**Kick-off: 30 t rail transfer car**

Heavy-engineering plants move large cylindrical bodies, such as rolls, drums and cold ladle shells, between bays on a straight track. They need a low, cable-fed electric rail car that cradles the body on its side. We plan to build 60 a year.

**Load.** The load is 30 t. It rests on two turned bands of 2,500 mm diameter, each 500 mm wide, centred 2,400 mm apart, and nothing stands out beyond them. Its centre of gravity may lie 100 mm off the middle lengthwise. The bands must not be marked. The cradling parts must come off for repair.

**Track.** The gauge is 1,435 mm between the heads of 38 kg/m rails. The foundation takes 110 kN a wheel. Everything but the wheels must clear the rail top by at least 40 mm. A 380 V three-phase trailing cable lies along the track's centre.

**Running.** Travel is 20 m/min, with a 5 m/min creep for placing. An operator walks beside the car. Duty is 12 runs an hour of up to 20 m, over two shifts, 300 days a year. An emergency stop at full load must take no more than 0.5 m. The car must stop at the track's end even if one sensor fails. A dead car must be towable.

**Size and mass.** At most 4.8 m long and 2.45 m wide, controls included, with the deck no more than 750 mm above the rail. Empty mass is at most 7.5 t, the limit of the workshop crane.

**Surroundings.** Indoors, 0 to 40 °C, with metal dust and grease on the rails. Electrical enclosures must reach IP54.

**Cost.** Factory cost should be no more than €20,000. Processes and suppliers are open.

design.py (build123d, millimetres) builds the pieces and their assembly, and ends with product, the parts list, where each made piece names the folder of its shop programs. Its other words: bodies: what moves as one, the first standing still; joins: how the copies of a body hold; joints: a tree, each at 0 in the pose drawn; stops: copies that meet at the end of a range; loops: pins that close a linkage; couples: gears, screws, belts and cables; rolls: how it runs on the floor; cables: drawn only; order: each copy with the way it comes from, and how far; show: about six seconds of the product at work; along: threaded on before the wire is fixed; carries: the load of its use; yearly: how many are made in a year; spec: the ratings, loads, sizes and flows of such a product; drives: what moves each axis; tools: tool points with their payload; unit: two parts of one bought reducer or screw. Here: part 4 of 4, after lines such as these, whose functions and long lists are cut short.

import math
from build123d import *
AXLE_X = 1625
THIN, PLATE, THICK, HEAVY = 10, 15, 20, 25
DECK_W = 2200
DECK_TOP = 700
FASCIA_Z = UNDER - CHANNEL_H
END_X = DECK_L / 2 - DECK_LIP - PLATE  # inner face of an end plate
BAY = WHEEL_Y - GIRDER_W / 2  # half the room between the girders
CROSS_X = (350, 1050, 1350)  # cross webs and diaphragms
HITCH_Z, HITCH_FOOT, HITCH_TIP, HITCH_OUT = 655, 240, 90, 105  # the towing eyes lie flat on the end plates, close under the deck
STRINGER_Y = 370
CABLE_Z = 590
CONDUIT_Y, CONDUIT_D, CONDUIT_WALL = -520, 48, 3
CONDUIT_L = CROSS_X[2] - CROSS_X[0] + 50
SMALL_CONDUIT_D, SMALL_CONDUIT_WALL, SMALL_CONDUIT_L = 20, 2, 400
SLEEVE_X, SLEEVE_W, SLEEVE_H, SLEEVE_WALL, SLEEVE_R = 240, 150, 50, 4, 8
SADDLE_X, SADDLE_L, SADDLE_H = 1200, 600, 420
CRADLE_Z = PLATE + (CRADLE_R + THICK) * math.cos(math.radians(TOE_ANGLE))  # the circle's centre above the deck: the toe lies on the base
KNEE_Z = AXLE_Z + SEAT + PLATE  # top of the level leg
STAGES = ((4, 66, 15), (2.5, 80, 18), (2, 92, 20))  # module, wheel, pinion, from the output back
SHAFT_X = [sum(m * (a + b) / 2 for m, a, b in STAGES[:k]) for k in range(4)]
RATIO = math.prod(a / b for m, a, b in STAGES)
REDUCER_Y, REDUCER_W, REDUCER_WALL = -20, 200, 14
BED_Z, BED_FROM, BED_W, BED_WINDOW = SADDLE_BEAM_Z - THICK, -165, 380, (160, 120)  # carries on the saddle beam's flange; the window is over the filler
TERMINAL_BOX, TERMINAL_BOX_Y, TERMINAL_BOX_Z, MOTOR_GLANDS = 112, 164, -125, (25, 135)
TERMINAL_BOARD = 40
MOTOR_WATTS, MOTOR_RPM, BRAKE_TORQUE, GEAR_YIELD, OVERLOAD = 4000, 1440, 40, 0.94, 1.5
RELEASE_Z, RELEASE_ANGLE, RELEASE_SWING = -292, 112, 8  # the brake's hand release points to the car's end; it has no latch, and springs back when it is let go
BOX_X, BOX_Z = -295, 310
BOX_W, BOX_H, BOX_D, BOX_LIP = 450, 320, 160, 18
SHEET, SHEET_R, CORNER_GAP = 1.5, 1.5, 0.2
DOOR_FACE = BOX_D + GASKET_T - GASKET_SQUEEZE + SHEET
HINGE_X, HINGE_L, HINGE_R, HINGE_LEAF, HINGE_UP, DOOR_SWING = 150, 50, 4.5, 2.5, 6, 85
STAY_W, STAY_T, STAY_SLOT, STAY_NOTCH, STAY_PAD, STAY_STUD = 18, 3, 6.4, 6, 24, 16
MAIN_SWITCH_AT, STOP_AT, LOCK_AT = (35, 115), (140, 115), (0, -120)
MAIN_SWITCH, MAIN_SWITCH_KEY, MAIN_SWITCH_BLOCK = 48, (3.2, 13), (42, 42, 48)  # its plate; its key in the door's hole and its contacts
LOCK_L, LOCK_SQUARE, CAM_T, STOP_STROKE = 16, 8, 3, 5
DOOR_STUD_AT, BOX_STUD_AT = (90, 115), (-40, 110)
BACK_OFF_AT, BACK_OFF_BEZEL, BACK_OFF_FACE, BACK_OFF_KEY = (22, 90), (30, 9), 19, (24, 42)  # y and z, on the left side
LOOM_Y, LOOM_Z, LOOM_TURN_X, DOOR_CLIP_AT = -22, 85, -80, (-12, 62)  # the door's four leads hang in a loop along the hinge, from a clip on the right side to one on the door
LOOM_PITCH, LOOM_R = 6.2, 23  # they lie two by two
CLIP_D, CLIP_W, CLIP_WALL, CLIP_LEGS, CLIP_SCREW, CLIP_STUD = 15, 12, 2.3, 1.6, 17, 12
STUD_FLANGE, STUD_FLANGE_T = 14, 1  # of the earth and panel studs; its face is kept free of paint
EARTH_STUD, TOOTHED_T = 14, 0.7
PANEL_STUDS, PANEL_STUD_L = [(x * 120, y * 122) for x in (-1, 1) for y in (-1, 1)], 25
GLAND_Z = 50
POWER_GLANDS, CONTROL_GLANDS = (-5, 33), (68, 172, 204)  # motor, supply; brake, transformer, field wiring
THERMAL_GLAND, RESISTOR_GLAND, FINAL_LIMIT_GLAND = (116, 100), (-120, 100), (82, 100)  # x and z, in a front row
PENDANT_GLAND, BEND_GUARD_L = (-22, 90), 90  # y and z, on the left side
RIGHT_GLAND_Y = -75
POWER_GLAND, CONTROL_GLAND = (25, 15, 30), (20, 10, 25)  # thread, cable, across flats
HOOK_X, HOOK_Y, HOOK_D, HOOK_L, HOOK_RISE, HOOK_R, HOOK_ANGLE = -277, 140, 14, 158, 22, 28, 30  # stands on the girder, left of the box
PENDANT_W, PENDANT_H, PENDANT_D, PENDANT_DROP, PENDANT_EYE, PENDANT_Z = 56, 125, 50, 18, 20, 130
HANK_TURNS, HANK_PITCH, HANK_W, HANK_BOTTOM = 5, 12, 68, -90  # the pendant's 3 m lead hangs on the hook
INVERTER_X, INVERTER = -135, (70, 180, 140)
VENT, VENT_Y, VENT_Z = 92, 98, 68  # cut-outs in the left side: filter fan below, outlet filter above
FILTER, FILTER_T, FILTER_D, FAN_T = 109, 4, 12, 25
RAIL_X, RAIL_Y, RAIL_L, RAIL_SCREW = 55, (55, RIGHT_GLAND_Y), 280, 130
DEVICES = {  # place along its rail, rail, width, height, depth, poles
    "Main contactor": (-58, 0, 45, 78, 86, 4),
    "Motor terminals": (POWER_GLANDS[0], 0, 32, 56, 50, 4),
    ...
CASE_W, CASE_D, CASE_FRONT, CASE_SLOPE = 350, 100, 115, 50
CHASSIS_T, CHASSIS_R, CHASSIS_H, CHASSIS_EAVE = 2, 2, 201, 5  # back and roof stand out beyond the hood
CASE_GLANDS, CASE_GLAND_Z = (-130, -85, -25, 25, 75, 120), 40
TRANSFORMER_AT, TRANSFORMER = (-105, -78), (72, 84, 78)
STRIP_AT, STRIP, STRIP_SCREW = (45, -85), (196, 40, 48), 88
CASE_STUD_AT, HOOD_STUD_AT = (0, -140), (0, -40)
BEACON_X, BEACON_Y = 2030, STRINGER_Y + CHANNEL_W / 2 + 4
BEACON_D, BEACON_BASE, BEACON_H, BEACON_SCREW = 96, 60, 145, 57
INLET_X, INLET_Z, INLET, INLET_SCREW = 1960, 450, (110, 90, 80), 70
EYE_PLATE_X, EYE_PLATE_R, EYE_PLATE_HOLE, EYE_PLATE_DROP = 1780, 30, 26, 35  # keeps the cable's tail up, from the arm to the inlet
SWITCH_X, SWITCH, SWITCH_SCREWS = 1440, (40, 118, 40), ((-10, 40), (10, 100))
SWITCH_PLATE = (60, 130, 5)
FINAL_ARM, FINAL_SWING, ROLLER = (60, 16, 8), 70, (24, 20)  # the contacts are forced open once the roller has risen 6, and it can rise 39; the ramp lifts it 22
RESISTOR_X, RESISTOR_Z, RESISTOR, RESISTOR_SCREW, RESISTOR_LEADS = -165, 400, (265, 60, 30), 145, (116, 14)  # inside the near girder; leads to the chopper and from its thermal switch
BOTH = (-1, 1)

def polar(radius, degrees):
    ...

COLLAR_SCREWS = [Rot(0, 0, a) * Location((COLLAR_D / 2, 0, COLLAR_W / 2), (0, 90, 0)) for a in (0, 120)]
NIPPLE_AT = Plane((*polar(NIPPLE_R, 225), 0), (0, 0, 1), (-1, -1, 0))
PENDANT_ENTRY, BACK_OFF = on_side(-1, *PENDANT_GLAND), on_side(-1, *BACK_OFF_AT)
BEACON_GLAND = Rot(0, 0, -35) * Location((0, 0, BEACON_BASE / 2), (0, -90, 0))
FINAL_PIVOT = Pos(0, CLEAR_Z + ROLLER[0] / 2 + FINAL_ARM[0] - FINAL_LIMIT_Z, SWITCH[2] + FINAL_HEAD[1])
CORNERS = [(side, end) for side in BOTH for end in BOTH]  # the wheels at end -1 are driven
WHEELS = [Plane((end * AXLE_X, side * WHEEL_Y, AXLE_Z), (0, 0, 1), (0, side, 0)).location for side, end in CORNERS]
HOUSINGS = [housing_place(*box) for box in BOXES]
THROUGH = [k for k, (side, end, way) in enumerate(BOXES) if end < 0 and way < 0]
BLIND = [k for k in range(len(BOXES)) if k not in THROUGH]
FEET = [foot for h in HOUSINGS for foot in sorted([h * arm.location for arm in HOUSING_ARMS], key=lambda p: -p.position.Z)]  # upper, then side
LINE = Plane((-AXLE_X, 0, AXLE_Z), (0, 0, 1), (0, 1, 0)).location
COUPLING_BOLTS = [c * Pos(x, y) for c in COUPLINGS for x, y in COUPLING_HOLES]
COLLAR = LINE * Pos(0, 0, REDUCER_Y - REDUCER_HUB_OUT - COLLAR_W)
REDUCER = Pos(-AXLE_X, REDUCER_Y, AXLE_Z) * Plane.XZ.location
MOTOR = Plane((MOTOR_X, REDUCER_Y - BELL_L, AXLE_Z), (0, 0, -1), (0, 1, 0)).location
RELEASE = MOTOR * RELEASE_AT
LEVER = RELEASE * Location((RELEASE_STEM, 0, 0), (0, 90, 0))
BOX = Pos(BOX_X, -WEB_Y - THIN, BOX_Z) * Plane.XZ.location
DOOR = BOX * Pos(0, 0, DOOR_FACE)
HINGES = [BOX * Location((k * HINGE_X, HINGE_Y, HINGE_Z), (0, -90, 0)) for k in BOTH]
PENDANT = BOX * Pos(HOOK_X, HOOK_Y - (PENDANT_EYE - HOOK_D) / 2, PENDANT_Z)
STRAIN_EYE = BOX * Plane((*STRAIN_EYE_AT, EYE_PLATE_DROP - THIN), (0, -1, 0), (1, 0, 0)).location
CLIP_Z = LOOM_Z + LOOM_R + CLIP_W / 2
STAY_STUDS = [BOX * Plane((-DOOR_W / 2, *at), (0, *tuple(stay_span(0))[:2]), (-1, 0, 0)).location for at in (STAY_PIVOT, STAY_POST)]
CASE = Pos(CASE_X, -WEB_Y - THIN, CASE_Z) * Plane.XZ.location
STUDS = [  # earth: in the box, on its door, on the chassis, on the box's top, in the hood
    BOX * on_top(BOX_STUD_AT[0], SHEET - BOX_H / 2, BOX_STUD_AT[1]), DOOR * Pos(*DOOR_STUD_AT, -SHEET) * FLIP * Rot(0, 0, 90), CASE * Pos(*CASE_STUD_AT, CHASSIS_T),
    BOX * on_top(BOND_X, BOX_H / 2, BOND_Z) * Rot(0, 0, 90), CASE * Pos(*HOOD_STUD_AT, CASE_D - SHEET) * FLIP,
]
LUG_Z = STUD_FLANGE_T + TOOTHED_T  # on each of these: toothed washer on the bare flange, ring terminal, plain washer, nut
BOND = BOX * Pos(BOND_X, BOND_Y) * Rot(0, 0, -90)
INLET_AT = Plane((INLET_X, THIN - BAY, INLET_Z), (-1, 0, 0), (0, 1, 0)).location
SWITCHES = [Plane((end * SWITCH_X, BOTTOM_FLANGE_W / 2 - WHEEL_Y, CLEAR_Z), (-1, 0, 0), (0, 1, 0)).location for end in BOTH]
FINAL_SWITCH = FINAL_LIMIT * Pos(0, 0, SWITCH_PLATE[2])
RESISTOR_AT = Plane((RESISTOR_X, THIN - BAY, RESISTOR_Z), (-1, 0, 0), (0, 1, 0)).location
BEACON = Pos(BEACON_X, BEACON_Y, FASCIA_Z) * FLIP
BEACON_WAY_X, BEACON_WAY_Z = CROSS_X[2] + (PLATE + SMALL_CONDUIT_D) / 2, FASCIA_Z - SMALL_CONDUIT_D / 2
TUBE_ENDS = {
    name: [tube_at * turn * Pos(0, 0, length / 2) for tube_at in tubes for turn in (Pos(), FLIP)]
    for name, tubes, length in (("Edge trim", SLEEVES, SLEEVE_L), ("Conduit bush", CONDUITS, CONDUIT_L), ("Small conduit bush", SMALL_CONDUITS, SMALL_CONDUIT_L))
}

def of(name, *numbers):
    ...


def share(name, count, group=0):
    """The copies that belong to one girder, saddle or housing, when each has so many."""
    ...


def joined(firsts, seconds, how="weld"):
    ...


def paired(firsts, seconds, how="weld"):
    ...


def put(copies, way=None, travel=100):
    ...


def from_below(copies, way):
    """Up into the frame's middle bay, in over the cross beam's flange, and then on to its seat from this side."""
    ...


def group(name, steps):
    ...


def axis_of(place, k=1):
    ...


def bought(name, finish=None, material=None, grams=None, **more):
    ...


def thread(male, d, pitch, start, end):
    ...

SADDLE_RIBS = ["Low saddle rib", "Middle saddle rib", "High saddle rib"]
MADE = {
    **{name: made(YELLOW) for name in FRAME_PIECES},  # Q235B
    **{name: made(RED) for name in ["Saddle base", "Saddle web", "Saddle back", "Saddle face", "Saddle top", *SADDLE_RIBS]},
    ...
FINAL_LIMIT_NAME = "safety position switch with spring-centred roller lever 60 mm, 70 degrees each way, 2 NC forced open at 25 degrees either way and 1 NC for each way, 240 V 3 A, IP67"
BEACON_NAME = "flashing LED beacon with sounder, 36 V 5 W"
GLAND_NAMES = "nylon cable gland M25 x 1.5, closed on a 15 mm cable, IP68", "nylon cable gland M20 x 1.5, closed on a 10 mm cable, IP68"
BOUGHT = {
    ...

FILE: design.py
    "Fitting nut": bought("panel nut M22 x 1.5", "black plastic", "pa6", 3, threads=[thread(False, 22, 1.5, (0, 0, 0), (0, 0, -5))]),
    **{
        name: bought(f"weld stud M{d} x {length}, {kind}, steel 4.8, copper plated", "copper plated steel", "mild steel S235", grams, threads=[thread(True, d, pitch, (0, 0, STUD_FLANGE_T), (0, 0, length))])
        for name, d, pitch, length, kind, grams in (
            ("Earth stud", 6, 1, EARTH_STUD, "for earthing, with a 14 mm flange", 4), ("Stay stud", 6, 1, STAY_STUD, "ISO 13918 PT", 3), ("Panel stud", 8, 1.25, PANEL_STUD_L, "for thin sheet, with a 14 mm flange", 10),
            ("Clip stud", 5, 0.8, CLIP_STUD, "ISO 13918 PT", 2),
        )
    },
    "Ring terminal": bought("ring terminal M6, 4 to 6 mm2", "tin", "copper", 1.5),
    "Pendant": bought("pendant station, two-step hold-to-run forward and back, reset and emergency stop, 36 V 5 A, IP65", "#20202a plastic", "abs", 320),
    "Spacer": bought("spacer sleeve 8.4 x 16 x 7, steel", "zinc steel", "mild steel S235", 8),
    "Inverter": bought("frequency inverter 380 V 4 kW, 9.5 A, 150 % for 60 s, with braking chopper and brake relay", "dark grey plastic", "pc", 1400),
    "Braking resistor": bought("aluminium-housed braking resistor 100 ohm, 400 W, 800 V, with thermal switch 1 NC 250 V 5 A on a lead of its own, IP65", "aluminium", "aluminium 6063-T6", 900),
    "Mounting rail": bought("mounting rail EN 60715, 35 x 7.5 x 280", "zinc steel", "mild steel S235", 90),
    "Breaker": bought("circuit breaker 4 poles C20, 400 V 20 A, with earth leakage trip type B", "white plastic", "pa6", 420),
    "Control breaker": bought("circuit breaker 2 poles C2, 400 V 2 A", "white plastic", "pa6", 220),
    "Main contactor": bought("contactor 3 poles, 400 V 18 A, coil 36 V AC", "dark grey plastic", "pa6", 340),
    "Brake contactor": bought("contactor 4 poles, 400 V 9 A, coil 36 V AC", "dark grey plastic", "pa6", 180),
    "Brake rectifier": bought("brake rectifier 380 V AC to 170 V DC, 1 A, with varistor", "black plastic", "pa6", 70),
    "Safety relay": bought("emergency stop relay, two channels, manual reset, 36 V AC, 6 A", "yellow plastic", "pa6", 180),
    "Travel relay": bought("relay module, three channels, two of them interlocked, coils 36 V AC, gold-plated contacts 5 A", "blue plastic", "pa6", 140),
    "Motor terminals": bought("rail terminals, 3 poles and earth, 6 mm2, 800 V 41 A", "grey plastic", "pa6", 70),
    "Supply terminals": bought("rail terminals, 4 poles and earth, 4 mm2, 800 V 32 A, with cover", "grey plastic", "pa6", 60),
    "Earth terminals": bought("earth rail terminals, 8 poles on a common foot, 16 clamps, 0.5 to 6 mm2", "#6aa81e plastic", "pa6", 170),
    "Control terminals": bought("two-tier rail terminals, 30 poles, 2.5 mm2, 500 V 22 A, with 3.15 A fuse", "grey plastic", "pa6", 200),
    **{name: bought(text, "black plastic", "pa6", grams, threads=[thread(True, size[0], 1.5, (0, 0, 0), (0, 0, -9))]) for name, text, size, grams in zip(("Power gland", "Control gland"), GLAND_NAMES, (POWER_GLAND, CONTROL_GLAND), (20, 13))},
    "Pendant gland": bought("nylon cable gland M20 x 1.5 with spiral bend guard, closed on a 10 mm cable, IP68", "black plastic", "pa6", 20, threads=[thread(True, CONTROL_GLAND[0], 1.5, (0, 0, 0), (0, 0, -9))]),
    **{name: bought(f"gland locknut M{size[0]} x 1.5, nylon", "black plastic", "pa6", 2, threads=[thread(False, size[0], 1.5, (0, 0, 0), (0, 0, -6))]) for name, size in (("Power gland nut", POWER_GLAND), ("Control gland nut", CONTROL_GLAND))},
    "Transformer": bought("control transformer 380 V to 36 V, 100 VA, with thermal fuse", "dark grey paint", "electrical steel and copper", 1900),
    "Field terminals": bought("terminal block, 16 poles, 2.5 mm2, 450 V, 24 A", "grey plastic", "pa6", 220),
    "Supply inlet": bought("wall inlet IEC 60309-2, 380 V 32 A, 3P + N + E, 6 h, IP67", "#7a1a16 plastic", "pa6", 450),
    "Limit switch": bought("inductive limit switch 40 x 40, 20 mm, two wires, NC, 20 to 250 V AC", "black plastic", "pbt", 250),
    "Final limit switch": bought(FINAL_LIMIT_NAME, "grey paint", "zinc die-cast", 400),
    "Final limit lever": bought(FINAL_LIMIT_NAME, "steel", "stainless steel 304", 90),
    "Beacon base": bought(BEACON_NAME, "white plastic", "abs", 230),
    "Beacon dome": bought(BEACON_NAME, "#8c1420 plastic", "pc", 90),
}

ABOVE, BELOW, NEAR, FAR, LEFT, RIGHT = (0, 0, 1), (0, 0, -1), (0, -1, 0), (0, 1, 0), (-1, 0, 0), (1, 0, 0)


# ---- welded frame: MAG fillet welds, the deck lying face down
def girder_steps(g):
    webs, knees = share("Girder web", 2, g), share("Bent plate", 4, g)
    return [
        put(share("Top flange", 1, g)),
        put(share("Diaphragm", 6, g) + share("Short diaphragm", 4, g), BELOW, 50),
        put(webs[:1], NEAR), put(webs[1:], FAR),
        put(share("Bottom flange", 1, g), BELOW),
        *[put(knees[2 * k:2 * k + 2], (e, 0, -1), 900) for k, e in enumerate(BOTH)],
        put(share("Wedge web", 4, g), BELOW), put(share("Wedge flange", 4, g), BELOW),
        put(share("Cable sleeve", 2, g), NEAR, 350),
    ]


def girder_joins(g):
    top, webs, bottom, knees = share("Top flange", 1, g), share("Girder web", 2, g), share("Bottom flange", 1, g), share("Bent plate", 4, g)
    wedges, soles = share("Wedge web", 4, g), share("Wedge flange", 4, g)
    return [
        *joined(share("Diaphragm", 6, g) + share("Short diaphragm", 4, g), top + webs), *joined(webs, top + bottom + share("Cable sleeve", 2, g)),
        *paired(knees, webs * 2), *joined(knees + wedges, bottom), *paired(soles, wedges), *paired(soles, knees),
        *[join for name in ("Welded nut", "Bearing pad", "Side pad") for join in paired(share(name, 4, g), knees)],
        *joined(top, ["Deck-1"]), *joined(top + webs, share("End plate", 2)), *paired(knees, of("End plate", 1, 1, 2, 2)),
        *joined([webs[1 - g]], CROSS_WEBS + share("Saddle beam flange", 2) + share("Middle beam flange", 2)),
        *joined([webs[g], f"Side channel-{g + 1}"], share("Gusset", 2, g) + share("Bracket", 4, g) + share("Deck rib", 4, g)),
        *joined(share("Gusset", 2, g), bottom), *paired(share("Bracket", 4, g), [knees[g]] * 2 + [knees[g + 2]] * 2),
        *joined(share("Knee rib", 2, g), [webs[g]]), *paired(share("Knee rib", 2, g), share("Gusset", 2, g)), *paired(share("Knee rib", 2, g), knees[g::2]),
    ]


def end_guard_step(copy, end):
    """From below, past the cross beam's flange, then on to the tube's end."""
    aside = math.copysign(1, end.position.X) * (-120 if abs(end.position.X) < CROSS_X[0] else 40)
    return {"put": [copy], "path": [[round(v, 4) for v in axis_of(end, 80)], [aside, 0, 0], [0, 0, -700]]}


CROSS_WEBS = ["Saddle beam web-2", "Saddle beam web-1", "Middle beam web-1", "Middle beam web-2", "Saddle beam web-3", "Saddle beam web-4"]  # from -x to +x
END_STRINGER_COPIES = [*share("End stringer", 3), "Beacon stringer-1"]
FRAME_STEPS = [
    put(["Deck-1"]),
    put(["Hatch ledge-1", *share("Nut pad", 8), *CROSS_WEBS], BELOW, 50),
    put(["Conduit-1"], (-1, 0, 0), 1900), put(["Conduit-2"], (1, 0, 0), 1900),
    put(share("Stringer", 6) + END_STRINGER_COPIES, BELOW, 600), put(share("Drive bed web", 2), BELOW, 600),
    put(share("Saddle beam flange", 2) + share("Middle beam flange", 2), BELOW, 300), put(["Drive bed-1"], BELOW, 300),
    *[step for g, way in enumerate((NEAR, FAR)) for step in (group(f"girder {g + 1}", girder_steps(g)), put([f"@girder {g + 1}"], way, 600))],
    put(share("Nut pad", 8, 1), BELOW, 650),
    *[put(share("Gusset", 2, g) + share("Bracket", 4, g) + share("Deck rib", 4, g), way, 250) for g, way in enumerate((NEAR, FAR))],
    put([*share("Mounting pad", 8), "Mounting pad-11", "Pendant hook-1", "Cable eye-2"], NEAR, 250),
    *[put([f"Side channel-{g + 1}", *share("Knee rib", 2, g)], way, 250) for g, way in enumerate((NEAR, FAR))],
    *[put([f"{name}-{k + 1}"], (e, 0, 0), 50) for name in ("End plate", "Towing eye") for k, e in enumerate(BOTH)],
    put(of("Mounting pad", 9, 10) + share("Switch plate", 2), FAR, 100), from_below([*of("Mounting pad", 12, 13), "Switch plate-3"], FAR),
    put(["Cable eye-1", "Small conduit-2"], BELOW, 500), put(["Small conduit-1"], (1, 0, -1), 700), put(["Tow arm-1"], BELOW, 300),
    # The frame is stress relieved now. Then one jig holds all 16 finished pads level, square and to gauge while they are welded on.
    put(share("Bearing pad", 8), BELOW, 300), put(share("Side pad", 8), BELOW, 300),
    put(share("Welded nut", 8)[::2], NEAR, 130), put(share("Welded nut", 8)[1::2], FAR, 130),
    *[end_guard_step(f"{name}-{k + 1}", end) for name, ends in TUBE_ENDS.items() for k, end in enumerate(ends)],  # after painting
]
FRAME_JOINS = [
    *girder_joins(0), *girder_joins(1),
    *joined(["Hatch ledge-1", *share("Nut pad", 16), *CROSS_WEBS, *share("Stringer", 6), *END_STRINGER_COPIES, *share("Side channel", 2), *share("End plate", 2)], ["Deck-1"]),
    *paired(share("Stringer", 6), CROSS_WEBS[1:4] * 2), *paired(share("Stringer", 6), CROSS_WEBS[2:5] * 2),
    *paired(END_STRINGER_COPIES, CROSS_WEBS[::5] * 2), *paired(END_STRINGER_COPIES, share("End plate", 2) * 2), *joined(share("Side channel", 2), share("End plate", 2)),
    *paired(share("Towing eye", 2), share("End plate", 2)),
    *paired(CROSS_WEBS, ["Saddle beam flange-1"] * 2 + share("Middle beam flange", 2) + ["Saddle beam flange-2"] * 2), *paired(CROSS_WEBS, of("Conduit", 1, 1, 1, 2, 2, 2)),
    *joined([*share("Mounting pad", 8), "Mounting pad-11", "Pendant hook-1", "Cable eye-2"], ["Girder web-1"]), *joined(of("Mounting pad", 9, 10, 12, 13), ["Girder web-2"]), *joined(share("Switch plate", 3), ["Bottom flange-1"]),
    *joined(share("Drive bed web", 2), ["Drive bed-1", CROSS_WEBS[0], "Deck-1"]), *paired(["Drive bed-1", "Tow arm-1"], share("Saddle beam flange", 2)),
    *paired([*share("Small conduit", 2), "Cable eye-1"], [CROSS_WEBS[5], "Beacon stringer-1", "End stringer-2"]),
    *[[f"{name}-{k + 1}", f"{tube_name}-{k // 2 + 1}", how] for (name, ends), tube_name, how in zip(TUBE_ENDS.items(), ("Cable sleeve", "Conduit", "Small conduit"), ("clamp", "press", "press")) for k in range(len(ends))],
]


# ---- saddles: welded in a jig, set on the deck by their shear pins, and bolted down from the side with a ring spanner
def saddle_steps(n):
    side = CORNERS[n][0]
    ribs = [share(name, 2, n) for name in SADDLE_RIBS]
    steps = [group(f"saddle {n + 1}", [
        put(share("Saddle base", 1, n)), put(share("Shear pin", 2, n), ABOVE, 50), put(share("Saddle web", 3, n), ABOVE, 50), put(share("Saddle back", 1, n), (0, side, 0), 50),
        put([rib for pair in ribs for rib in pair], ABOVE, 420), put(share("Saddle face", 1, n), ABOVE, 450), put(share("Saddle top", 1, n), ABOVE, 50),
        put(share("Saddle lining", 1, n), ABOVE, 50),  # after painting, on steel that was masked
    ]), put([f"@saddle {n + 1}"], ABOVE, 50)]
    for k, way in enumerate(BOTH):
        out = way * side * 100
        steps += [put(share("Saddle washer", 3, 2 * n + k), (out / 100, 0, 0)), {"put": share("Saddle bolt", 3, 2 * n + k), "path": [[0, 0, 62], [out, 0, 0]]}]
    return steps


def saddle_joins(n):
    base, back, face, top = (share(f"Saddle {name}", 1, n) for name in ("base", "back", "face", "top"))
    webs, (low, middle, high) = share("Saddle web", 3, n), (share(name, 2, n) for name in SADDLE_RIBS)
    return [
        *joined(share("Shear pin", 2, n), base), *joined(webs, base + back), *joined(webs[::2], face + top), *joined(base + top, back + face),
        *joined(low + middle + high, base), *paired(low + middle + high, webs[::2] * 3), *joined(low + middle, face), *joined(high, top),
        *joined(share("Saddle lining", 1, n), face, "glue"),
    ]


# ---- wheelsets
def axle_copy(n):
    return f"{'Idle' if n % 2 else 'Driven'} axle-{n // 2 + 1}"


def housing_steps(k):
    """Housing, bearing and cover go on from the axle's end."""
    out, n = axis_of(HOUSINGS[k]), k + 1
    rings = [] if k % 2 else [put([copy], out, 400) for copy in share("Locating ring", 2, k // 2)]
    steps = [
        group(f"housing {n}", [put([f"Bearing housing-{n}"]), put([f"Shaft seal-{n}"], out), put([f"Grease nipple-{n}"], axis_of(HOUSINGS[k] * NIPPLE_AT.location), 20)]),
        put([f"@housing {n}"], out, 400), *rings[:1], put([f"Bearing outer ring-{n}", f"Bearing inner ring-{n}"], out, 400), *rings[1:],
    ]
    if k in BLIND:
        m = BLIND.index(k)
        steps += [put(share("Bearing end plate", 1, m), out), put(share("End plate bolt", 2, m), out)]
        steps += [group(f"cover {n}", [put(share("Blind cover", 1, m)), put(share("Relief valve", 1, m), out, 20), put([f"Cover O-ring-{n}"], [-v for v in out], 20)])]
    else:
        m = THROUGH.index(k)
        steps += [put(share("Seal sleeve", 1, m), out, 400), group(f"cover {n}", [put(share("Through cover", 1, m)), put([f"Shaft seal-{9 + m}", f"Cover O-ring-{n}"], [-v for v in out], 30)])]
    return [*steps, put([f"@cover {n}"], out, 400), put(share("Cover bolt", 6, k), out, 400)]


def coupling_half(n):
    return [f"Coupling hub-{n}", f"Coupling sleeve-{n}"]


def wheelset(n):
    side = CORNERS[n][0]
    steps = [put([axle_copy(n)]), put(share("Wheel key", 1, n), ABOVE, 30), put(share("Wheel", 1, n), (0, side, 0), 250), *housing_steps(2 * n), *housing_steps(2 * n + 1)]
    if n % 2 == 0:
        steps += [put([f"Coupling key-{n // 2 + 1}"], ABOVE, 150), put([f"Coupling key-{n // 2 + 5}"], BELOW, 150), put(coupling_half(n + 1), (0, -side, 0), 120)]
    return group(f"wheelset {n + 1}", steps)


def foot_steps(n):
    """Shims set the wheel's height and line. The upper nut is held in the web's window with a spanner; the bolts are run in through the housing's arms."""
    shims = share("Housing shim", 4, n)
    steps = [{"put": shims[::2], "path": [[CORNERS[n][1] * 230, 0, 0], [0, 0, -400]]}, put(shims[1::2], BELOW, 400)]
    for k in (2 * n, 2 * n + 1):
        steps += [put([f"{name}-{k + 1}"], axis_of(HOUSINGS[k]), 130) for name in ("Foot nut washer", "Foot nut")]
        steps += [put([f"{name}-{f + 1}"], axis_of(FEET[f], -1), 300) for f in (2 * k, 2 * k + 1) for name in ("Foot washer", "Foot bolt")]
    return steps


def coupling_steps(k):
    """A bolt and its nut come up from below, beside the sleeves."""
    place = COUPLING_BOLTS[k].position
    aside = [math.copysign(70, place.X + AXLE_X), 0, 0]
    return [{"put": [f"{name}-{k + 1}"], "path": [[0, math.copysign(1, place.Y) * draw, 0], aside, [0, 0, -400]]} for name, draw in (("Coupling bolt", 70), ("Coupling nut", -30))]


REDUCER_COPIES = ["Reducer case-1", "Reducer output-1", "Reducer slow shaft-1", "Reducer fast shaft-1", "Reducer input-1"]
MOTOR_COPIES = ["Motor housing-1", "Motor stator-1", "Motor rotor-1", *share("Motor bearing", 2), "Brake disc-1", "Brake plate-1", "Brake magnet-1", "Brake release-1", "Motor cowl-1"]
GEAR_STEPS = [
    *[step for n in range(4) for step in (wheelset(n), put([f"@wheelset {n + 1}"], BELOW, 450), *foot_steps(n))],
    group("drive", [
        put(["Line shaft-1"]), put(["Reducer key-1", "Coupling key-4"], ABOVE, 40), put(["Coupling key-8"], BELOW, 40), put(REDUCER_COPIES, NEAR, 700),
        put(["Set collar-1"], NEAR, 420), *[put([f"Set screw-{k + 1}"], axis_of(COLLAR * p), 120) for k, p in enumerate(COLLAR_SCREWS)],
        put(["Coupling key-3"], ABOVE, 150), put(["Coupling key-7"], BELOW, 150), put(coupling_half(2), NEAR, 120), put(coupling_half(4), FAR, 120),
        put(MOTOR_COPIES, NEAR, 400),
        *[{"put": share(name, 2, k), "path": [[0, -draw, 0], [way * 60, 0, 0]]} for name, draw in (("Motor washer", 5), ("Motor bolt", 36)) for k, way in enumerate(BOTH)],
    ]),
    # The drive goes in, and comes out, between the mounted wheelsets; shims line it up with them.
    put(["@drive"], BELOW, 450), put(share("Reducer shim", 4)[::2], NEAR, 120), put(share("Reducer shim", 4)[1::2], FAR, 120),
    put(share("Reducer washer", 4), BELOW, 400), put(share("Reducer bolt", 4), BELOW, 400), *[step for k in range(12) for step in coupling_steps(k)],
    {"put": ["Release lever-1"], "path": [[round(v, 4) for v in axis_of(LEVER, 25)], [0, 0, 50], [-800, 0, 0]]},
]
GEAR_JOINS = [
    *[join for n in range(4) for join in joined([*share("Wheel", 1, n), *share("Wheel key", 1, n), *share("Bearing inner ring", 2, n)], [axle_copy(n)], "press")],
    *paired(share("Shaft seal", 10), share("Bearing housing", 8) + share("Through cover", 2), "press"),
    *paired(share("Seal sleeve", 2), share("Driven axle", 2), "press"),
    *paired(share("Coupling hub", 4), ["Driven axle-1", "Line shaft-1", "Driven axle-2", "Line shaft-1"], "press"),
    *paired([*share("Coupling key", 8), "Reducer key-1"], (share("Driven axle", 2) + ["Line shaft-1"] * 2) * 2 + ["Line shaft-1"], "press"),
]


def wheel_body(n):
    ends = [BLIND.index(k) for k in (2 * n, 2 * n + 1) if k in BLIND]
    return [axle_copy(n), *share("Wheel", 1, n), *share("Wheel key", 1, n), *share("Bearing inner ring", 2, n), *[c for m in ends for c in share("Bearing end plate", 1, m) + share("End plate bolt", 2, m)]]


# ---- electrics
DEVICE_COPIES = [f"{name}-1" for name in DEVICES]
EARTH_PARTS = ("Earth stud", "Earth washer", "Ring terminal", "Earth plain washer", "Earth nut")
CLIP_PARTS = ("Clip stud", "Loom clip", "Clip washer", "Clip nut")
DOOR_COPIES = [
    "Door-1", "Door gasket-1", *share("Hinge strap", 2), *[f"{name}-2" for name in EARTH_PARTS + CLIP_PARTS],
    "Lock barrel-1", "Lock nut-1", "Main switch body-1", "Main switch contacts-1", "Stop button body-1", "Stop button contacts-1", *share("Fitting nut", 2),
    "Stay stud-1", *of("Friction washer", 1, 3), "Stay nut-1",
]


def earth_steps(n, way):
    return [put([f"{name}-{n}"], way, 30) for name in EARTH_PARTS]


def through_front(copy, *moves):
    """In through the box's open front, and then on to its seat on a wall."""
    return {"put": [copy], "path": [*moves, [0, -150, 0]]}


ELECTRIC_STEPS = [
    group("transformer", [
        put(["Transformer chassis-1"]), put(share("Hood bracket", 2), NEAR, 120), *earth_steps(3, NEAR), put(["Hood gasket-1"], (0, -1, -1), 200),
        put(of("Control gland", *range(8, 14)), ABOVE, 30), put(of("Control gland nut", *range(8, 14)), BELOW, 200),
        put(["Transformer-1", "Field terminals-1"], NEAR, 120), put(share("Chassis screw", 6), NEAR, 120),
    ]),
    put(["@transformer"], NEAR, 250), put(share("Chassis bolt", 4), NEAR, 250),
    group("hood", [put(["Transformer hood-1"]), *earth_steps(5, FAR)]), put(["@hood"], NEAR, 250),
    put(share("Hood screw", 2), LEFT, 30), put(share("Hood screw", 2, 1), RIGHT, 30),
    *[put([f"Frame {name}-1"], NEAR, 250) for name in ("earth washer", "ring terminal", "plain washer", "earth bolt")],
    group("box", [
        put(["Control box-1"]), put(["Box rim-1"], NEAR, 20), put(["Stay pad-1"], LEFT, 20), put(["Stay stud-2"], LEFT, 20), put(share("Hinge leaf", 2), ABOVE, 20), *earth_steps(4, ABOVE),
        *[{"put": [f"{name}-1"], "path": [[0, 0, 40], [0, -100, 0]]} for name in EARTH_PARTS],
        put(share("Panel stud", 4), NEAR, 200), through_front("Clip stud-1", [-30, 0, 0]),
        put(share("Power gland", 2) + of("Control gland", 1, 2, 3, 5, 6, 7), ABOVE, 30), put(["Control gland-4", *share("Blind grommet", 2)], RIGHT, 30),
        {"put": share("Power gland nut", 2) + of("Control gland nut", 1, 2, 5, 6, 7), "path": [[0, 0, -50], [0, -150, 0]]},
        through_front("Control gland nut-3", [0, 0, -50], [-20, 0, 0]), through_front("Control gland nut-4", [-50, 0, 0]),
        put(["Pendant gland-1", "Back-off switch body-1", "Back-off key-1"], LEFT, 30), through_front("Control gland nut-14", [50, 0, 0]), through_front("Fitting nut-3", [50, 0, 0]),
        *[through_front(f"{name}-1", [-30, 0, 0]) for name in CLIP_PARTS[1:]],
        put(share("Spacer", 4), NEAR, 200),
        group("panel", [
            put(["Mounting plate-1"]), put(["Inverter-1", *share("Mounting rail", 2)], NEAR, 30), put(share("Panel screw", 8), NEAR, 160), put(DEVICE_COPIES, NEAR, 160),
        ]),
        put(["@panel"], NEAR, 200), put(share("Panel nut", 4), NEAR, 200), through_front("Back-off switch contacts-1", [8, 0, 0]), put(["Fan-1", "Dust filter-1"], LEFT, 60),
    ]),
    put(["@box"], NEAR, 250), put(share("Box washer", 4), NEAR, 250), put(share("Box bolt", 4), NEAR, 250),
    group("door", [
        put(["Door-1"]), *earth_steps(2, FAR), *[put([f"{name}-2"], FAR, 30) for name in CLIP_PARTS], put(["Stay stud-1"], LEFT, 20), put(share("Hinge strap", 2), ABOVE, 20), put(["Door gasket-1"], FAR, 30),
        put(["Lock barrel-1", "Lock plug-1", "Main switch body-1", "Main switch handle-1", "Stop button body-1", "Stop button head-1"], NEAR, 60), put(["Lock nut-1", *share("Fitting nut", 2)], FAR, 60),
        put(["Lock cam-1", "Main switch contacts-1", "Stop button contacts-1"], FAR, 60), put(["Cam screw-1"], FAR, 60),
    ]),
    put(["@door"], NEAR, 100),
    put(["Hinge pin-1"], LEFT, 400), put(["Hinge pin-2"], RIGHT, 400),
    *[{"put": copies, "path": [[-STAY_STUD, 0, 0], [0, -200, 0]]} for copies in (share("Friction washer", 2), ["Door stay-1"], share("Friction washer", 2, 1), ["Wave washer-1"], share("Stay nut", 2))],
    {"put": ["Pendant-1"], "path": [[0, 0, (PENDANT_EYE - HOOK_D) / 2], [0, PENDANT_Z + THIN - HOOK_L, 0], [0, *polar(35, 180 - HOOK_ANGLE)], [0, -200, 0]]},
    put(["Supply inlet-1", *share("Limit switch", 2)], FAR, 60), put(share("Inlet bolt", 2) + share("Switch screw", 4), FAR, 100),
    from_below(["Braking resistor-1"], FAR), from_below(share("Resistor bolt", 2), FAR),
    from_below(["Final limit switch-1", "Final limit lever-1"], FAR), from_below(of("Switch screw", 5, 6), FAR),
    put(["Beacon base-1", "Beacon dome-1"], BELOW, 500), put(share("Beacon screw", 2), BELOW, 500),
    put(["Hatch-1"], ABOVE, 30), put(share("Hatch screw", 4), ABOVE, 40),
]
ELECTRIC_JOINS = [
    *joined(["Control box-1"], ["Box rim-1", "Stay pad-1", "Clip stud-1", *of("Earth stud", 1, 4), *share("Panel stud", 4), *share("Hinge leaf", 2)]), *joined(["Earth stud-2", "Clip stud-2", "Stay stud-1", *share("Hinge strap", 2)], ["Door-1"]),
    *paired(["Stay stud-2", *of("Earth stud", 3, 5)], ["Stay pad-1", "Transformer chassis-1", "Transformer hood-1"]), *joined(share("Hood bracket", 2), ["Transformer chassis-1"]),
    *paired(share("Hinge pin", 2), share("Hinge leaf", 2), "press"), *joined(["Fan-1", "Dust filter-1", *share("Blind grommet", 2)], ["Control box-1"], "snap"),
    ["Door gasket-1", "Door-1", "glue"], ["Hood gasket-1", "Transformer chassis-1", "glue"], *[[f"{name} contacts-1", f"{name} body-1", "snap"] for name in ("Main switch", "Stop button", "Back-off switch")],
    ["Pendant-1", "Pendant hook-1", "linked"],  # its eye only hangs on the hook, and lifts off
    *[[f"{name}-1", f"Mounting rail-{size[1] + 1}", "snap"] for name, size in DEVICES.items()],
]


# ---- cables
def at(place, *point):
    return (place * Pos(*point)).position


def in_box(*points):
    return [at(BOX, *p) for p in points]


def bent(points, radius):
    """Places and headings along a way that runs straight from corner to corner, with bends of this radius."""
    points = [Vector(p) for p in points]
    ways = [(b - a).normalized() for a, b in zip(points, points[1:])]
    through = [(points[0], ways[0])]
    for corner, before, after in zip(points[1:], ways, ways[1:]):
        reach = radius * math.tan(math.radians(before.get_angle(after)) / 2)
        through += [(corner - before * reach, before), (corner + after * reach, after)] if reach > 0.01 else []
    return [*through, (points[-1], ways[-1])]


def lead(d, finish, **runs):
    """A cable, from its run on each body."""
    return {"d": d, "finish": finish, "through": [[body, [round(v, 2) for v in p], [round(v, 4) for v in way]] for body, run in runs.items() for p, way in run]}


BEND_RADIUS = 3.2  # diameters


def cable(d, points, finish="black rubber"):
    return lead(d, finish, frame=bent(points, BEND_RADIUS * d))


CLIP_AXIS = SHEET + STUD_FLANGE_T + CLIP_WALL + CLIP_D / 2  # from the outside of the wall
LOOM_X, LOOM_FRONT = BOX_W / 2 - CLIP_AXIS, DOOR_FACE - CLIP_AXIS
DOOR_LOOM = bent(in_box(
    (LOOM_X - LOOM_R - 5, LOOM_Y, LOOM_Z), (LOOM_X, LOOM_Y, LOOM_Z), (LOOM_X, LOOM_Y, 2 * CLIP_Z - LOOM_Z), (LOOM_TURN_X, LOOM_Y, LOOM_FRONT),
    (LOOM_TURN_X, DOOR_CLIP_AT[1], LOOM_FRONT), (DOOR_CLIP_AT[0] + CLIP_W / 2, DOOR_CLIP_AT[1], LOOM_FRONT),
), LOOM_R)


def door_lead(d, start, place, end, finish):
    """From a terminal into its place in the loom, up or down and front or back; through the box's clip, the loop and the door's clip; and up to its fitting."""
    y, z = (v + k * LOOM_PITCH / 2 for v, k in zip((LOOM_Y, LOOM_Z), place))
    offset, run = at(BOX, 0, y, z) - at(BOX, 0, LOOM_Y, LOOM_Z), []
    for (_, before), (p, way) in zip([DOOR_LOOM[0], *DOOR_LOOM], DOOR_LOOM):
        if before.cross(way).length > 0.01:
            offset = offset.rotate(Axis((0, 0, 0), before.cross(way)), before.get_angle(way))
        run.append((p + offset, way))
    first, last = run[0][0], run[-1][0]
    rise = bent([*in_box(start, (start[0], y, start[2]), (start[0], y, z)), first], BEND_RADIUS * d)
    branch = bent([last, (end.X, last.Y, last.Z), end], BEND_RADIUS * d)
    return lead(d, finish, frame=rise[:-1] + run[1:-3], door=run[-3:] + branch[1:])


def terminal(name, edge, offset=0, z=GLAND_Z):
    """In the box, on a device's upper (1) or lower (-1) row."""
    x, rail, _, height, _, _ = DEVICES[name]
    return x + offset, RAIL_Y[rail] + edge * height / 2, z


def loom(start, y, end, d=4, finish="grey plastic"):
    """From one terminal to another, along a run at this height."""
    return cable(d, in_box(start, (start[0], y, start[2]), (end[0], y, end[2]), end), finish)


POWER, CONTROL = POWER_GLAND[1], CONTROL_GLAND[1]
LOW_Z, HIGH_Z, INNER_Y, OUTER_Y = CABLE_Z - 9, CABLE_Z + 9, CONDUIT_Y + 6.5, CONDUIT_Y - 6.5  # side by side in a conduit
GLAND_Y, CASE_GLAND_Y = at(BOX, 0, 0, GLAND_Z).Y, at(CASE, 0, 0, CASE_GLAND_Z).Y
CONDUIT_END = (CROSS_X[0] + CROSS_X[2] + CONDUIT_L) / 2
MOTOR_ENTRY = [at(MOTOR, k * MOTOR_GLANDS[0], MOTOR_GLANDS[1], TERMINAL_BOX_Z - TERMINAL_BOARD / 2) for k in BOTH]
SWITCH_ENTRY = [at(s, 0, SWITCH[1] + 20, SWITCH_PLATE[2] + SWITCH[2] / 2) for s in SWITCHES]
INLET_ENTRY = at(INLET_AT, 0, INLET[1] / 2 + 20, INLET[2] / 2)
BEACON_ENTRY = [at(BEACON * BEACON_GLAND, 0, 0, BEACON_D / 2 + out) for out in (60, 15)]
INVERTER_TOP = INVERTER[1] / 2
RESISTOR_ENTRY, THERMAL_ENTRY = [at(RESISTOR_AT, x, RESISTOR[1] / 2 + 20, RESISTOR[2] / 2) for x in RESISTOR_LEADS]
FINAL_LIMIT_ENTRY = at(FINAL_SWITCH, 0, SWITCH[1] + 20, SWITCH[2] / 2)
MAIN_SWITCH_ENTRY = [at(DOOR, MAIN_SWITCH_AT[0] + k * 10, MAIN_SWITCH_AT[1] - MAIN_SWITCH_BLOCK[1] / 2, -22) for k in BOTH]

DROP_Y = 50 - BAY  # where a cable turns down behind the girder's sleeve
BARREL_Z = LUG_Z + 2.5
HOOD_LEAD = [(150, HOOD_STUD_AT[1], CASE_D - SHEET - BARREL_Z), (150, -105, 75), (60, -105, 75), (60, STRIP_AT[1], CHASSIS_T + STRIP[2])]  # slack, to take the hood off
BARRELS = [*[at(s, 22, 0, BARREL_Z) for s in STUDS], at(BOND, 22, 0, 3.3)]


def from_box(name, y, z):
    """From a device up through its gland, and in through the girder's sleeve."""
    x = BOX_X + DEVICES[name][0]
    return [*in_box(terminal(name, 1)), (x, GLAND_Y, z), (x, y, z)]


def into_case(k, rise):
    """Down through a gland of the transformer case, on to the transformer or the field terminals."""
    end = TRANSFORMER_AT[1] + TRANSFORMER[1] / 2 if k < 2 else STRIP_AT[1] + STRIP[1] / 2
    return [at(CASE, CASE_GLANDS[k], y, CASE_GLAND_Z) for y in (rise, end)]


def from_case(k, y):
    x = SLEEVE_X + 40 * (k - 4)
    return [*reversed(into_case(k, 70)), (x, CASE_GLAND_Y, HIGH_Z - 65), (x, CASE_GLAND_Y, HIGH_Z), (x, y, HIGH_Z)]


def from_front_row(gland, x):
    """From above this gland through the girder's sleeve at x, and down behind it."""
    top = at(BOX, gland[0], LOW_Z - BOX_Z, gland[1])
    return [top, *([] if top.X == x else [(x, top.Y, LOW_Z)]), (x, DROP_Y, LOW_Z), (x, DROP_Y, FASCIA_Z)]


def to_front_row(gland):
    """From the control terminals forward over the upper rail, up through this gland, and down behind the girder's sleeve."""
    start = terminal("Control terminals", 1, gland[0] - DEVICES["Control terminals"][0])
    return [*in_box(start, (gland[0], -15, GLAND_Z), (gland[0], 40, gland[1])), *from_front_row(gland, BOX_X + gland[0])]


def to_motor(k, x, y, z):
    """Down past the saddle beam, and in under the brake's release lever."""
    return [(x, y, z), (x, y, BED_Z), (MOTOR_ENTRY[k].X, y + 20 * (1 - k), MOTOR_ENTRY[k].Z), MOTOR_ENTRY[k]]


def to_switch(k):
    return [SWITCH_ENTRY[k] + Vector(0, 0, 70), SWITCH_ENTRY[k]]


def hank():
    """Up on the right and down on the left, turn by turn from the girder outward; from the last turn out and round to the bend guard."""
    top, points = HOOK_Y + (HOOK_D + CONTROL) / 2, []
    for k in range(HANK_TURNS):
        z = GLAND_Z - (HANK_TURNS - 1 - k) * HANK_PITCH
        points += [(HOOK_X + side * HANK_W / 2, y, z) for side, y in ((1, HANK_BOTTOM - (18 if k == 0 else 0)), (1, top), (-1, top), (-1, HANK_BOTTOM))]
    return [*points[:-1], (-BOX_W / 2 - BEND_GUARD_L - 45, *PENDANT_GLAND)]


WALL_WAY_X = INVERTER_X - INVERTER[0] / 2 - 10  # between the inverter and the fan
STRAIN_WIRE_END = at(BOX, *(Vector(hank()[-2]) * 0.7 + Vector(hank()[-1]) * 0.3))  # where it leaves the lead's sheath
STRAIN_WIRE_LOOP = [(EYE_PLATE_HOLE / 2 - 2, THIN), (EYE_PLATE_HOLE / 2 - 2, -THIN), (EYE_PLATE_R + 2, -THIN), (EYE_PLATE_R + 2, THIN)]  # through the eye and round its rim
EARTH, BLACK_WIRE = "#6aa81e plastic", "black plastic"
CABLES = [
    cable(POWER, [*from_box("Supply terminals", CONDUIT_Y, LOW_Z), (AXLE_X, CONDUIT_Y, LOW_Z), (EYE_PLATE_X, INLET_ENTRY.Y, LOW_Z), (INLET_X, INLET_ENTRY.Y, LOW_Z), INLET_ENTRY]),
    cable(POWER, [*from_box("Motor terminals", CONDUIT_Y + 3, LOW_Z), *to_motor(0, -CONDUIT_END - 50, CONDUIT_Y, LOW_Z)]),
    cable(CONTROL, [*from_box("Brake rectifier", OUTER_Y, HIGH_Z), *to_motor(1, -CONDUIT_END - 80, OUTER_Y, HIGH_Z)]),
    cable(CONTROL, [*in_box(terminal("Control breaker", 1, -5), (CONTROL_GLANDS[1], 270, GLAND_Z), (350, 270, GLAND_Z + 15)), *into_case(1, 80)]),
    cable(CONTROL, [*in_box((DEVICES["Control terminals"][0] + DEVICES["Control terminals"][2] / 2, RIGHT_GLAND_Y, GLAND_Z), (300, RIGHT_GLAND_Y, GLAND_Z), (410, 120, CASE_GLAND_Z)), *into_case(0, 80)]),
    cable(CONTROL, [*in_box(terminal("Control terminals", 1, 10), (135, -10, GLAND_Z), (CONTROL_GLANDS[2], -10, GLAND_Z), (CONTROL_GLANDS[2], 240, GLAND_Z), (400, 240, GLAND_Z - 10)), at(CASE, CASE_GLANDS[2], 110, CASE_GLAND_Z + 15), *into_case(2, 50)]),
    cable(CONTROL, [*from_case(3, INNER_Y), (-CONDUIT_END - 110, INNER_Y, HIGH_Z), (-CONDUIT_END - 110, INNER_Y, KNEE_Z + 15), *to_switch(0)]),
    cable(CONTROL, [*from_case(5, OUTER_Y), (CONDUIT_END + 25, OUTER_Y, HIGH_Z), (CONDUIT_END + 110, OUTER_Y - 50, FASCIA_Z), *to_switch(1)]),
    cable(CONTROL, [
        *from_case(4, INNER_Y), (CONDUIT_END + 45, INNER_Y, HIGH_Z), (CONDUIT_END + 45, INNER_Y + 45, BEACON_WAY_Z), (CONDUIT_END + 45, -STRINGER_Y, BEACON_WAY_Z),
        (BEACON_WAY_X, -SMALL_CONDUIT_L * 0.6, BEACON_WAY_Z), (BEACON_WAY_X, BEACON_Y, BEACON_WAY_Z), (BEACON_X - 125, BEACON_Y, BEACON_WAY_Z), *BEACON_ENTRY,
    ]),
    cable(CONTROL, [
        at(PENDANT, 0, -PENDANT_DROP - PENDANT_H - 30, 0), *in_box((HOOK_X, HANK_BOTTOM - 18, PENDANT_Z), *hank()),
        *in_box((WALL_WAY_X, *PENDANT_GLAND), (WALL_WAY_X, -142, PENDANT_GLAND[1]), (-130, -142, PENDANT_GLAND[1]), (-70, -142, GLAND_Z), (95, -142, GLAND_Z), terminal("Control terminals", -1, -30)),
    ]),
    cable(CONTROL, [at(BOX, RESISTOR_GLAND[0], INVERTER_TOP, RESISTOR_GLAND[1]), *from_front_row(RESISTOR_GLAND, RESISTOR_ENTRY.X), RESISTOR_ENTRY + Vector(0, 0, 25), RESISTOR_ENTRY]),
    cable(CONTROL, [*to_front_row(THERMAL_GLAND), THERMAL_ENTRY + Vector(0, 0, 25), THERMAL_ENTRY]),
    cable(CONTROL, [*to_front_row(FINAL_LIMIT_GLAND), FINAL_LIMIT_ENTRY + Vector(0, 0, 90), FINAL_LIMIT_ENTRY]),
    door_lead(6, terminal("Supply terminals", -1, -3, 44), (-1, 1), MAIN_SWITCH_ENTRY[0], BLACK_WIRE),
    door_lead(6, terminal("Breaker", -1, -22, 42), (-1, -1), MAIN_SWITCH_ENTRY[1], BLACK_WIRE),
    cable(6, in_box(terminal("Breaker", 1, -22, 24), (100, 122, 24), (-28, 122, 24), (-28, -6, 24), (-68, -6, 24), terminal("Main contactor", -1, -10, 24)), BLACK_WIRE),
    loom(terminal("Main contactor", 1), 120, (INVERTER_X + 10, INVERTER_TOP, GLAND_Z), 6, BLACK_WIRE),
    cable(6, in_box((INVERTER_X + 5, -INVERTER_TOP, 70), (INVERTER_X + 5, -118, 70), (-90, -118, 70), (-90, -22, 42), (-9, -22, 42), terminal("Motor terminals", -1, -4, 42)), BLACK_WIRE),
    cable(4, in_box(terminal("Breaker", 1, 28, 24), (150, 113, 24), (205, 113, 24), (205, -4, 24), (177, -4, 24), terminal("Control breaker", -1, 0, 24)), BLACK_WIRE),
    cable(4, in_box(terminal("Control breaker", 1, 10, 32), (187, 143, 32), (-86, 143, 32), (-86, -28, 32), (-60, -28, 32), terminal("Brake contactor", 1, -2, 32)), BLACK_WIRE),
    loom(terminal("Brake contactor", 1, 15, 26), -16, terminal("Brake rectifier", -1, 0, 26), finish=BLACK_WIRE),
    loom(terminal("Control terminals", 1, -30, 34), -26, terminal("Travel relay", 1, 0, 34)),
    loom(terminal("Control terminals", -1, 15, 34), -135, terminal("Safety relay", -1, 5, 34)),
    loom(terminal("Safety relay", 1, 0, 34), -12, terminal("Main contactor", -1, 10, 34)),
    loom(terminal("Travel relay", -1), -128, (INVERTER_X - 15, -INVERTER_TOP, GLAND_Z)),
    loom(terminal("Control terminals", 1, -37, 25), -30, terminal("Travel relay", 1, 10, 25), 3),
    loom(terminal("Travel relay", -1, 10, 56), -133, (INVERTER_X - 22, -INVERTER_TOP, 56), 3),
    cable(4, in_box((INVERTER_X + INVERTER[0] / 2, RAIL_Y[1], 46), (DEVICES["Brake contactor"][0] - DEVICES["Brake contactor"][2] / 2, RAIL_Y[1], 46)), "grey plastic"),
    loom(terminal("Safety relay", -1, -5, 26), -122, terminal("Brake contactor", -1, 0, 26), 3),
    loom(terminal("Control breaker", 1, 3, 39), 146, (FILTER_D + FAN_T / 2 - BOX_W / 2, VENT / 2 - 1 - VENT_Y, 39), 3, BLACK_WIRE),
    door_lead(5, terminal("Control terminals", 1, 40, 46), (1, -1), at(DOOR, STOP_AT[0] + 5, STOP_AT[1] - 19, -25), "grey plastic"),
    cable(6, [at(BOX * BACK_OFF, -15, 0, -41), *in_box((WALL_WAY_X, BACK_OFF_AT[0], 32), (WALL_WAY_X, -151, 32), (130, -151, 42), terminal("Control terminals", -1, 5, 42))], "grey plastic"),
    cable(4, in_box(terminal("Supply terminals", -1, 12), terminal("Earth terminals", 1, -3)), EARTH),
    loom(terminal("Earth terminals", -1, -15, 42), -135, (INVERTER_X + 25, -INVERTER_TOP, 42), finish=EARTH),
    cable(4, [BARRELS[0], *in_box((45, BARRELS[0].Z - BOX_Z, BOX_STUD_AT[1]), (45, -120, BOX_STUD_AT[1]), (45, -120, GLAND_Z), terminal("Earth terminals", -1, -3))], EARTH),
    door_lead(4, terminal("Earth terminals", 1, 15), (1, 1), BARRELS[1], EARTH),
    cable(4, [BARRELS[2], at(CASE, STRIP_AT[0], CASE_STUD_AT[1], CHASSIS_T + BARREL_Z), at(CASE, STRIP_AT[0], STRIP_AT[1] - STRIP[1] / 2, 20)], EARTH),
    cable(4, [BARRELS[3], (BARRELS[3].X, BARRELS[5].Y, BARRELS[3].Z), BARRELS[5]], EARTH),
    cable(4, [BARRELS[4], *[at(CASE, x, y, z) for x, y, z in HOOD_LEAD]], EARTH),
    cable(2, [STRAIN_WIRE_END, *[at(STRAIN_EYE, 0, -y, z) for y, z in STRAIN_WIRE_LOOP], STRAIN_WIRE_END], "steel"),
]

AXLE_TORQUE = round(MOTOR_WATTS / (MOTOR_RPM * math.pi / 30) * RATIO * GEAR_YIELD)
AXLE_SPEED = round(MOTOR_RPM * 6 / RATIO)  # degrees a second: 20 m/min on the treads
PAYLOAD_KG = 30000
GEAR_TRAIN = [("drive axle", "Reducer output-1"), ("slow shaft", "Reducer slow shaft-1"), ("fast shaft", "Reducer fast shaft-1"), ("motor rotor", "Reducer input-1")]


def joint(name, place, axis, on="frame", kind="hinge", **more):
    return {"name": name, "type": kind, "on": on, "moves": name, "at": list(place.position), "axis": list(axis), **more}


product = {
    "name": "Rail transfer car, 30 t, with four saddles",
    "yearly": 60,
    "pieces": {**{name: {"folder": name.lower().replace(" ", "_"), **entry} for name, entry in MADE.items()}, **BOUGHT},
    "bodies": {
        "frame": ["Deck-1"],
        # The three shafts turn as one; the gear couplings' rocking and sliding has no joint, and each bearing's rollers are counted with its inner ring
        "drive axle": [
            *wheel_body(0), *wheel_body(2), "Line shaft-1", "Reducer key-1", "Reducer output-1", "Set collar-1", *share("Set screw", 2), *share("Seal sleeve", 2),
            *share("Coupling hub", 4), *share("Coupling sleeve", 4), *share("Coupling key", 8), *share("Coupling bolt", 12), *share("Coupling nut", 12),
        ],
        "near idle wheel": wheel_body(1),
        "far idle wheel": wheel_body(3),
        "slow shaft": ["Reducer slow shaft-1"],
        "fast shaft": ["Reducer fast shaft-1"],
        "motor rotor": ["Reducer input-1", "Motor rotor-1", "Brake disc-1"],
        "door": DOOR_COPIES,
        "stay": ["Door stay-1"],
        "lock": ["Lock plug-1", "Lock cam-1", "Cam screw-1"],
        "stop button": ["Stop button head-1"],
        "main switch": ["Main switch handle-1"],
        "brake release": ["Brake release-1", "Release lever-1"],
        "final limit": ["Final limit lever-1"],
        "back-off key": ["Back-off key-1"],
    },
    "joins": [*FRAME_JOINS, *[join for n in range(4) for join in saddle_joins(n)], *GEAR_JOINS, *ELECTRIC_JOINS],
    "joints": [
        joint("drive axle", LINE, FAR), joint("near idle wheel", WHEELS[1], FAR), joint("far idle wheel", WHEELS[3], FAR),
        *[joint(name, REDUCER * Pos(x, 0, -REDUCER_W / 2), FAR) for (name, _), x in zip(GEAR_TRAIN[1:], SHAFT_X[1:])],
        joint("door", HINGES[0], LEFT, range=[0, DOOR_SWING], after={"lock": 90}, holds_by=["Friction washer-4", "Door stay-1"]),
        joint("stay", STAY_STUDS[0], LEFT, "door"),
        joint("lock", DOOR * Pos(*LOCK_AT), NEAR, "door", range=[0, 90], holds_by=["Lock plug-1", "Lock barrel-1"]),
        joint("stop button", DOOR * Pos(*STOP_AT), FAR, "door", "slide", range=[0, STOP_STROKE], holds_by=["Stop button head-1", "Stop button body-1"]),
        joint("main switch", DOOR * Pos(*MAIN_SWITCH_AT), NEAR, "door", range=[0, 90], holds_by=["Main switch handle-1", "Main switch body-1"]),
        joint("brake release", RELEASE, Plane(RELEASE).y_dir, range=[0, RELEASE_SWING], holds_by="hand"),
        joint("final limit", FINAL_SWITCH * FINAL_PIVOT, FAR, range=[-FINAL_SWING, FINAL_SWING], holds_by="load"),
        joint("back-off key", BOX * BACK_OFF, RIGHT, range=[0, 90], holds_by="hand"),
    ],
    "loops": [{"between": ["stay", "frame"], "type": "slot", "at": list(STAY_STUDS[1].position), "axis": list(LEFT), "along": list(Plane(STAY_STUDS[1]).x_dir)}],
    "stops": [{"joint": "door", "at": DOOR_SWING, "between": ["Door stay-1", "Stay stud-2"]}],
    "couples": [
        {"follows": fast, "drive": slow, "ratio": -wheel_teeth / pinion_teeth, "between": [pinion, gear], "unit": True}
        for (slow, gear), (fast, pinion), (_, wheel_teeth, pinion_teeth) in zip(GEAR_TRAIN, GEAR_TRAIN[1:], STAGES)
    ],
    "rolls": {"along": [1, 0, 0], "wheels": [["drive axle", "Wheel-1", "Wheel-3"], ["near idle wheel", "Wheel-2"], ["far idle wheel", "Wheel-4"]], "driven_by": "drive axle"},
    "drives": [{"joint": "drive axle", "by": ["Motor stator-1", "Motor rotor-1"], "rated": AXLE_TORQUE, "peak": round(AXLE_TORQUE * OVERLOAD), "speed": AXLE_SPEED, "brake": True}],
    "tools": [{"on": "Saddle face-1", "at": [0, 0, DECK_TOP + CRADLE_Z], "payload_kg": PAYLOAD_KG}],  # the load's axis; it lies in all four saddles
    "carries": [{"on": share("Saddle lining", 4), "newtons": round(PAYLOAD_KG * 9.81)}],
    # Rails: 380 V three-phase, 20 A, from the trailing cable at the inlet, through the supply terminals, the main switch on the door and the breaker with its earth leakage trip;
    #   380 V on two phases, 2 A, behind the control breaker, for transformer and brake, and 220 V from one of them to neutral for the fan;
    #   170 V DC, 0.3 A, from the rectifier; 36 V AC, 2.8 A, from the transformer, behind a 3.15 A fuse, one side earthed.
    # Motor, 8.8 A, 13 A peak: breaker, main contactor, inverter, motor terminals, then 4 x 2.5 mm2 through the girder and the conduit.
    # Braking resistor, 5 x 1.5 mm2: on the inverter's chopper, 7.5 A at 750 V. It takes 5.6 kW, and a loaded stop in 1 s and 0.17 m returns 2.2 kJ, 4.4 kW at first, at the most.
    #   Its thermal switch, 2 x 1 mm2 to the control terminals, lies in the 36 V feed of the safety relay and of both contactors' coils: if the chopper shorts, it cuts the inverter's supply until a reset.
    # Brake: control breaker, brake contactor, rectifier, then 3 x 1 mm2 beside the motor's cable; the contactor's coil lies behind the safety relay and the inverter's relay, and drops once the car stands.
    # Fan: control breaker, 3 x 0.75 mm2.
    # Pendant, 12 x 0.5 mm2 with a steel strain wire: forward, back and fast each work one of the travel relay's three channels, whose contacts switch the inverter's own 24 V to three of its inputs.
    #   The first step creeps at 5 m/min; the second adds fast, for 20. Forward and back each lie in series with their limit switch, and with the final limit's contact for that way; reset goes to the safety relay.
    # Limit switches and beacon, 3 x 1 mm2 each: to the field terminals, and from there 7 x 0.75 mm2 to the control terminals.
    # Both stop buttons and the final limit switch (9 x 0.5 mm2), two channels: the safety relay drops both contactors, so the motor loses its supply and the brake closes.
    # Back-off key, 6 x 0.5 mm2 to the control terminals: while it is held, it bridges the final limit in both channels and opens fast. After a reset the car creeps off the ramp; the way on stays barred, and both stop buttons work.
    # The door's leads are 440 long between their clips, which stand 320 apart with the door open.
    # Earth, one conductor to a clamp: the supply's and the motor's cores have an earth pole in their own terminals. Ten of the earth terminals' 16 clamps take the link from the supply,
    #   box, door and inverter (4 mm2 each), resistor, brake, fan, final limit switch, the transformer's feed with its chassis and hood, and the 36 V. A lead of 4 mm2 goes from the box to the frame.
    # The trailing cable, flags and ramps belong to the track; the cores of one circuit are drawn as one cable
    "cables": CABLES,
    "order": [*FRAME_STEPS, *GEAR_STEPS, *[step for n in range(4) for step in saddle_steps(n)], *ELECTRIC_STEPS],
    "show": [{"light": True, "seconds": 0.3}, {"move": {"drive axle": 270}, "seconds": 3}, {"move": {"drive axle": 0}, "seconds": 3}],
    "spec": {
        "grams": 6800000,
        "size": [2 * (END_X + PLATE + HITCH_OUT), DECK_W, DECK_TOP + SADDLE_H],
        "volts": 380,
        "watts": MOTOR_WATTS,
        "loads": [{"joint": "drive axle", "newton_metres": round(BRAKE_TORQUE * RATIO)}],  # an emergency stop
    },
}
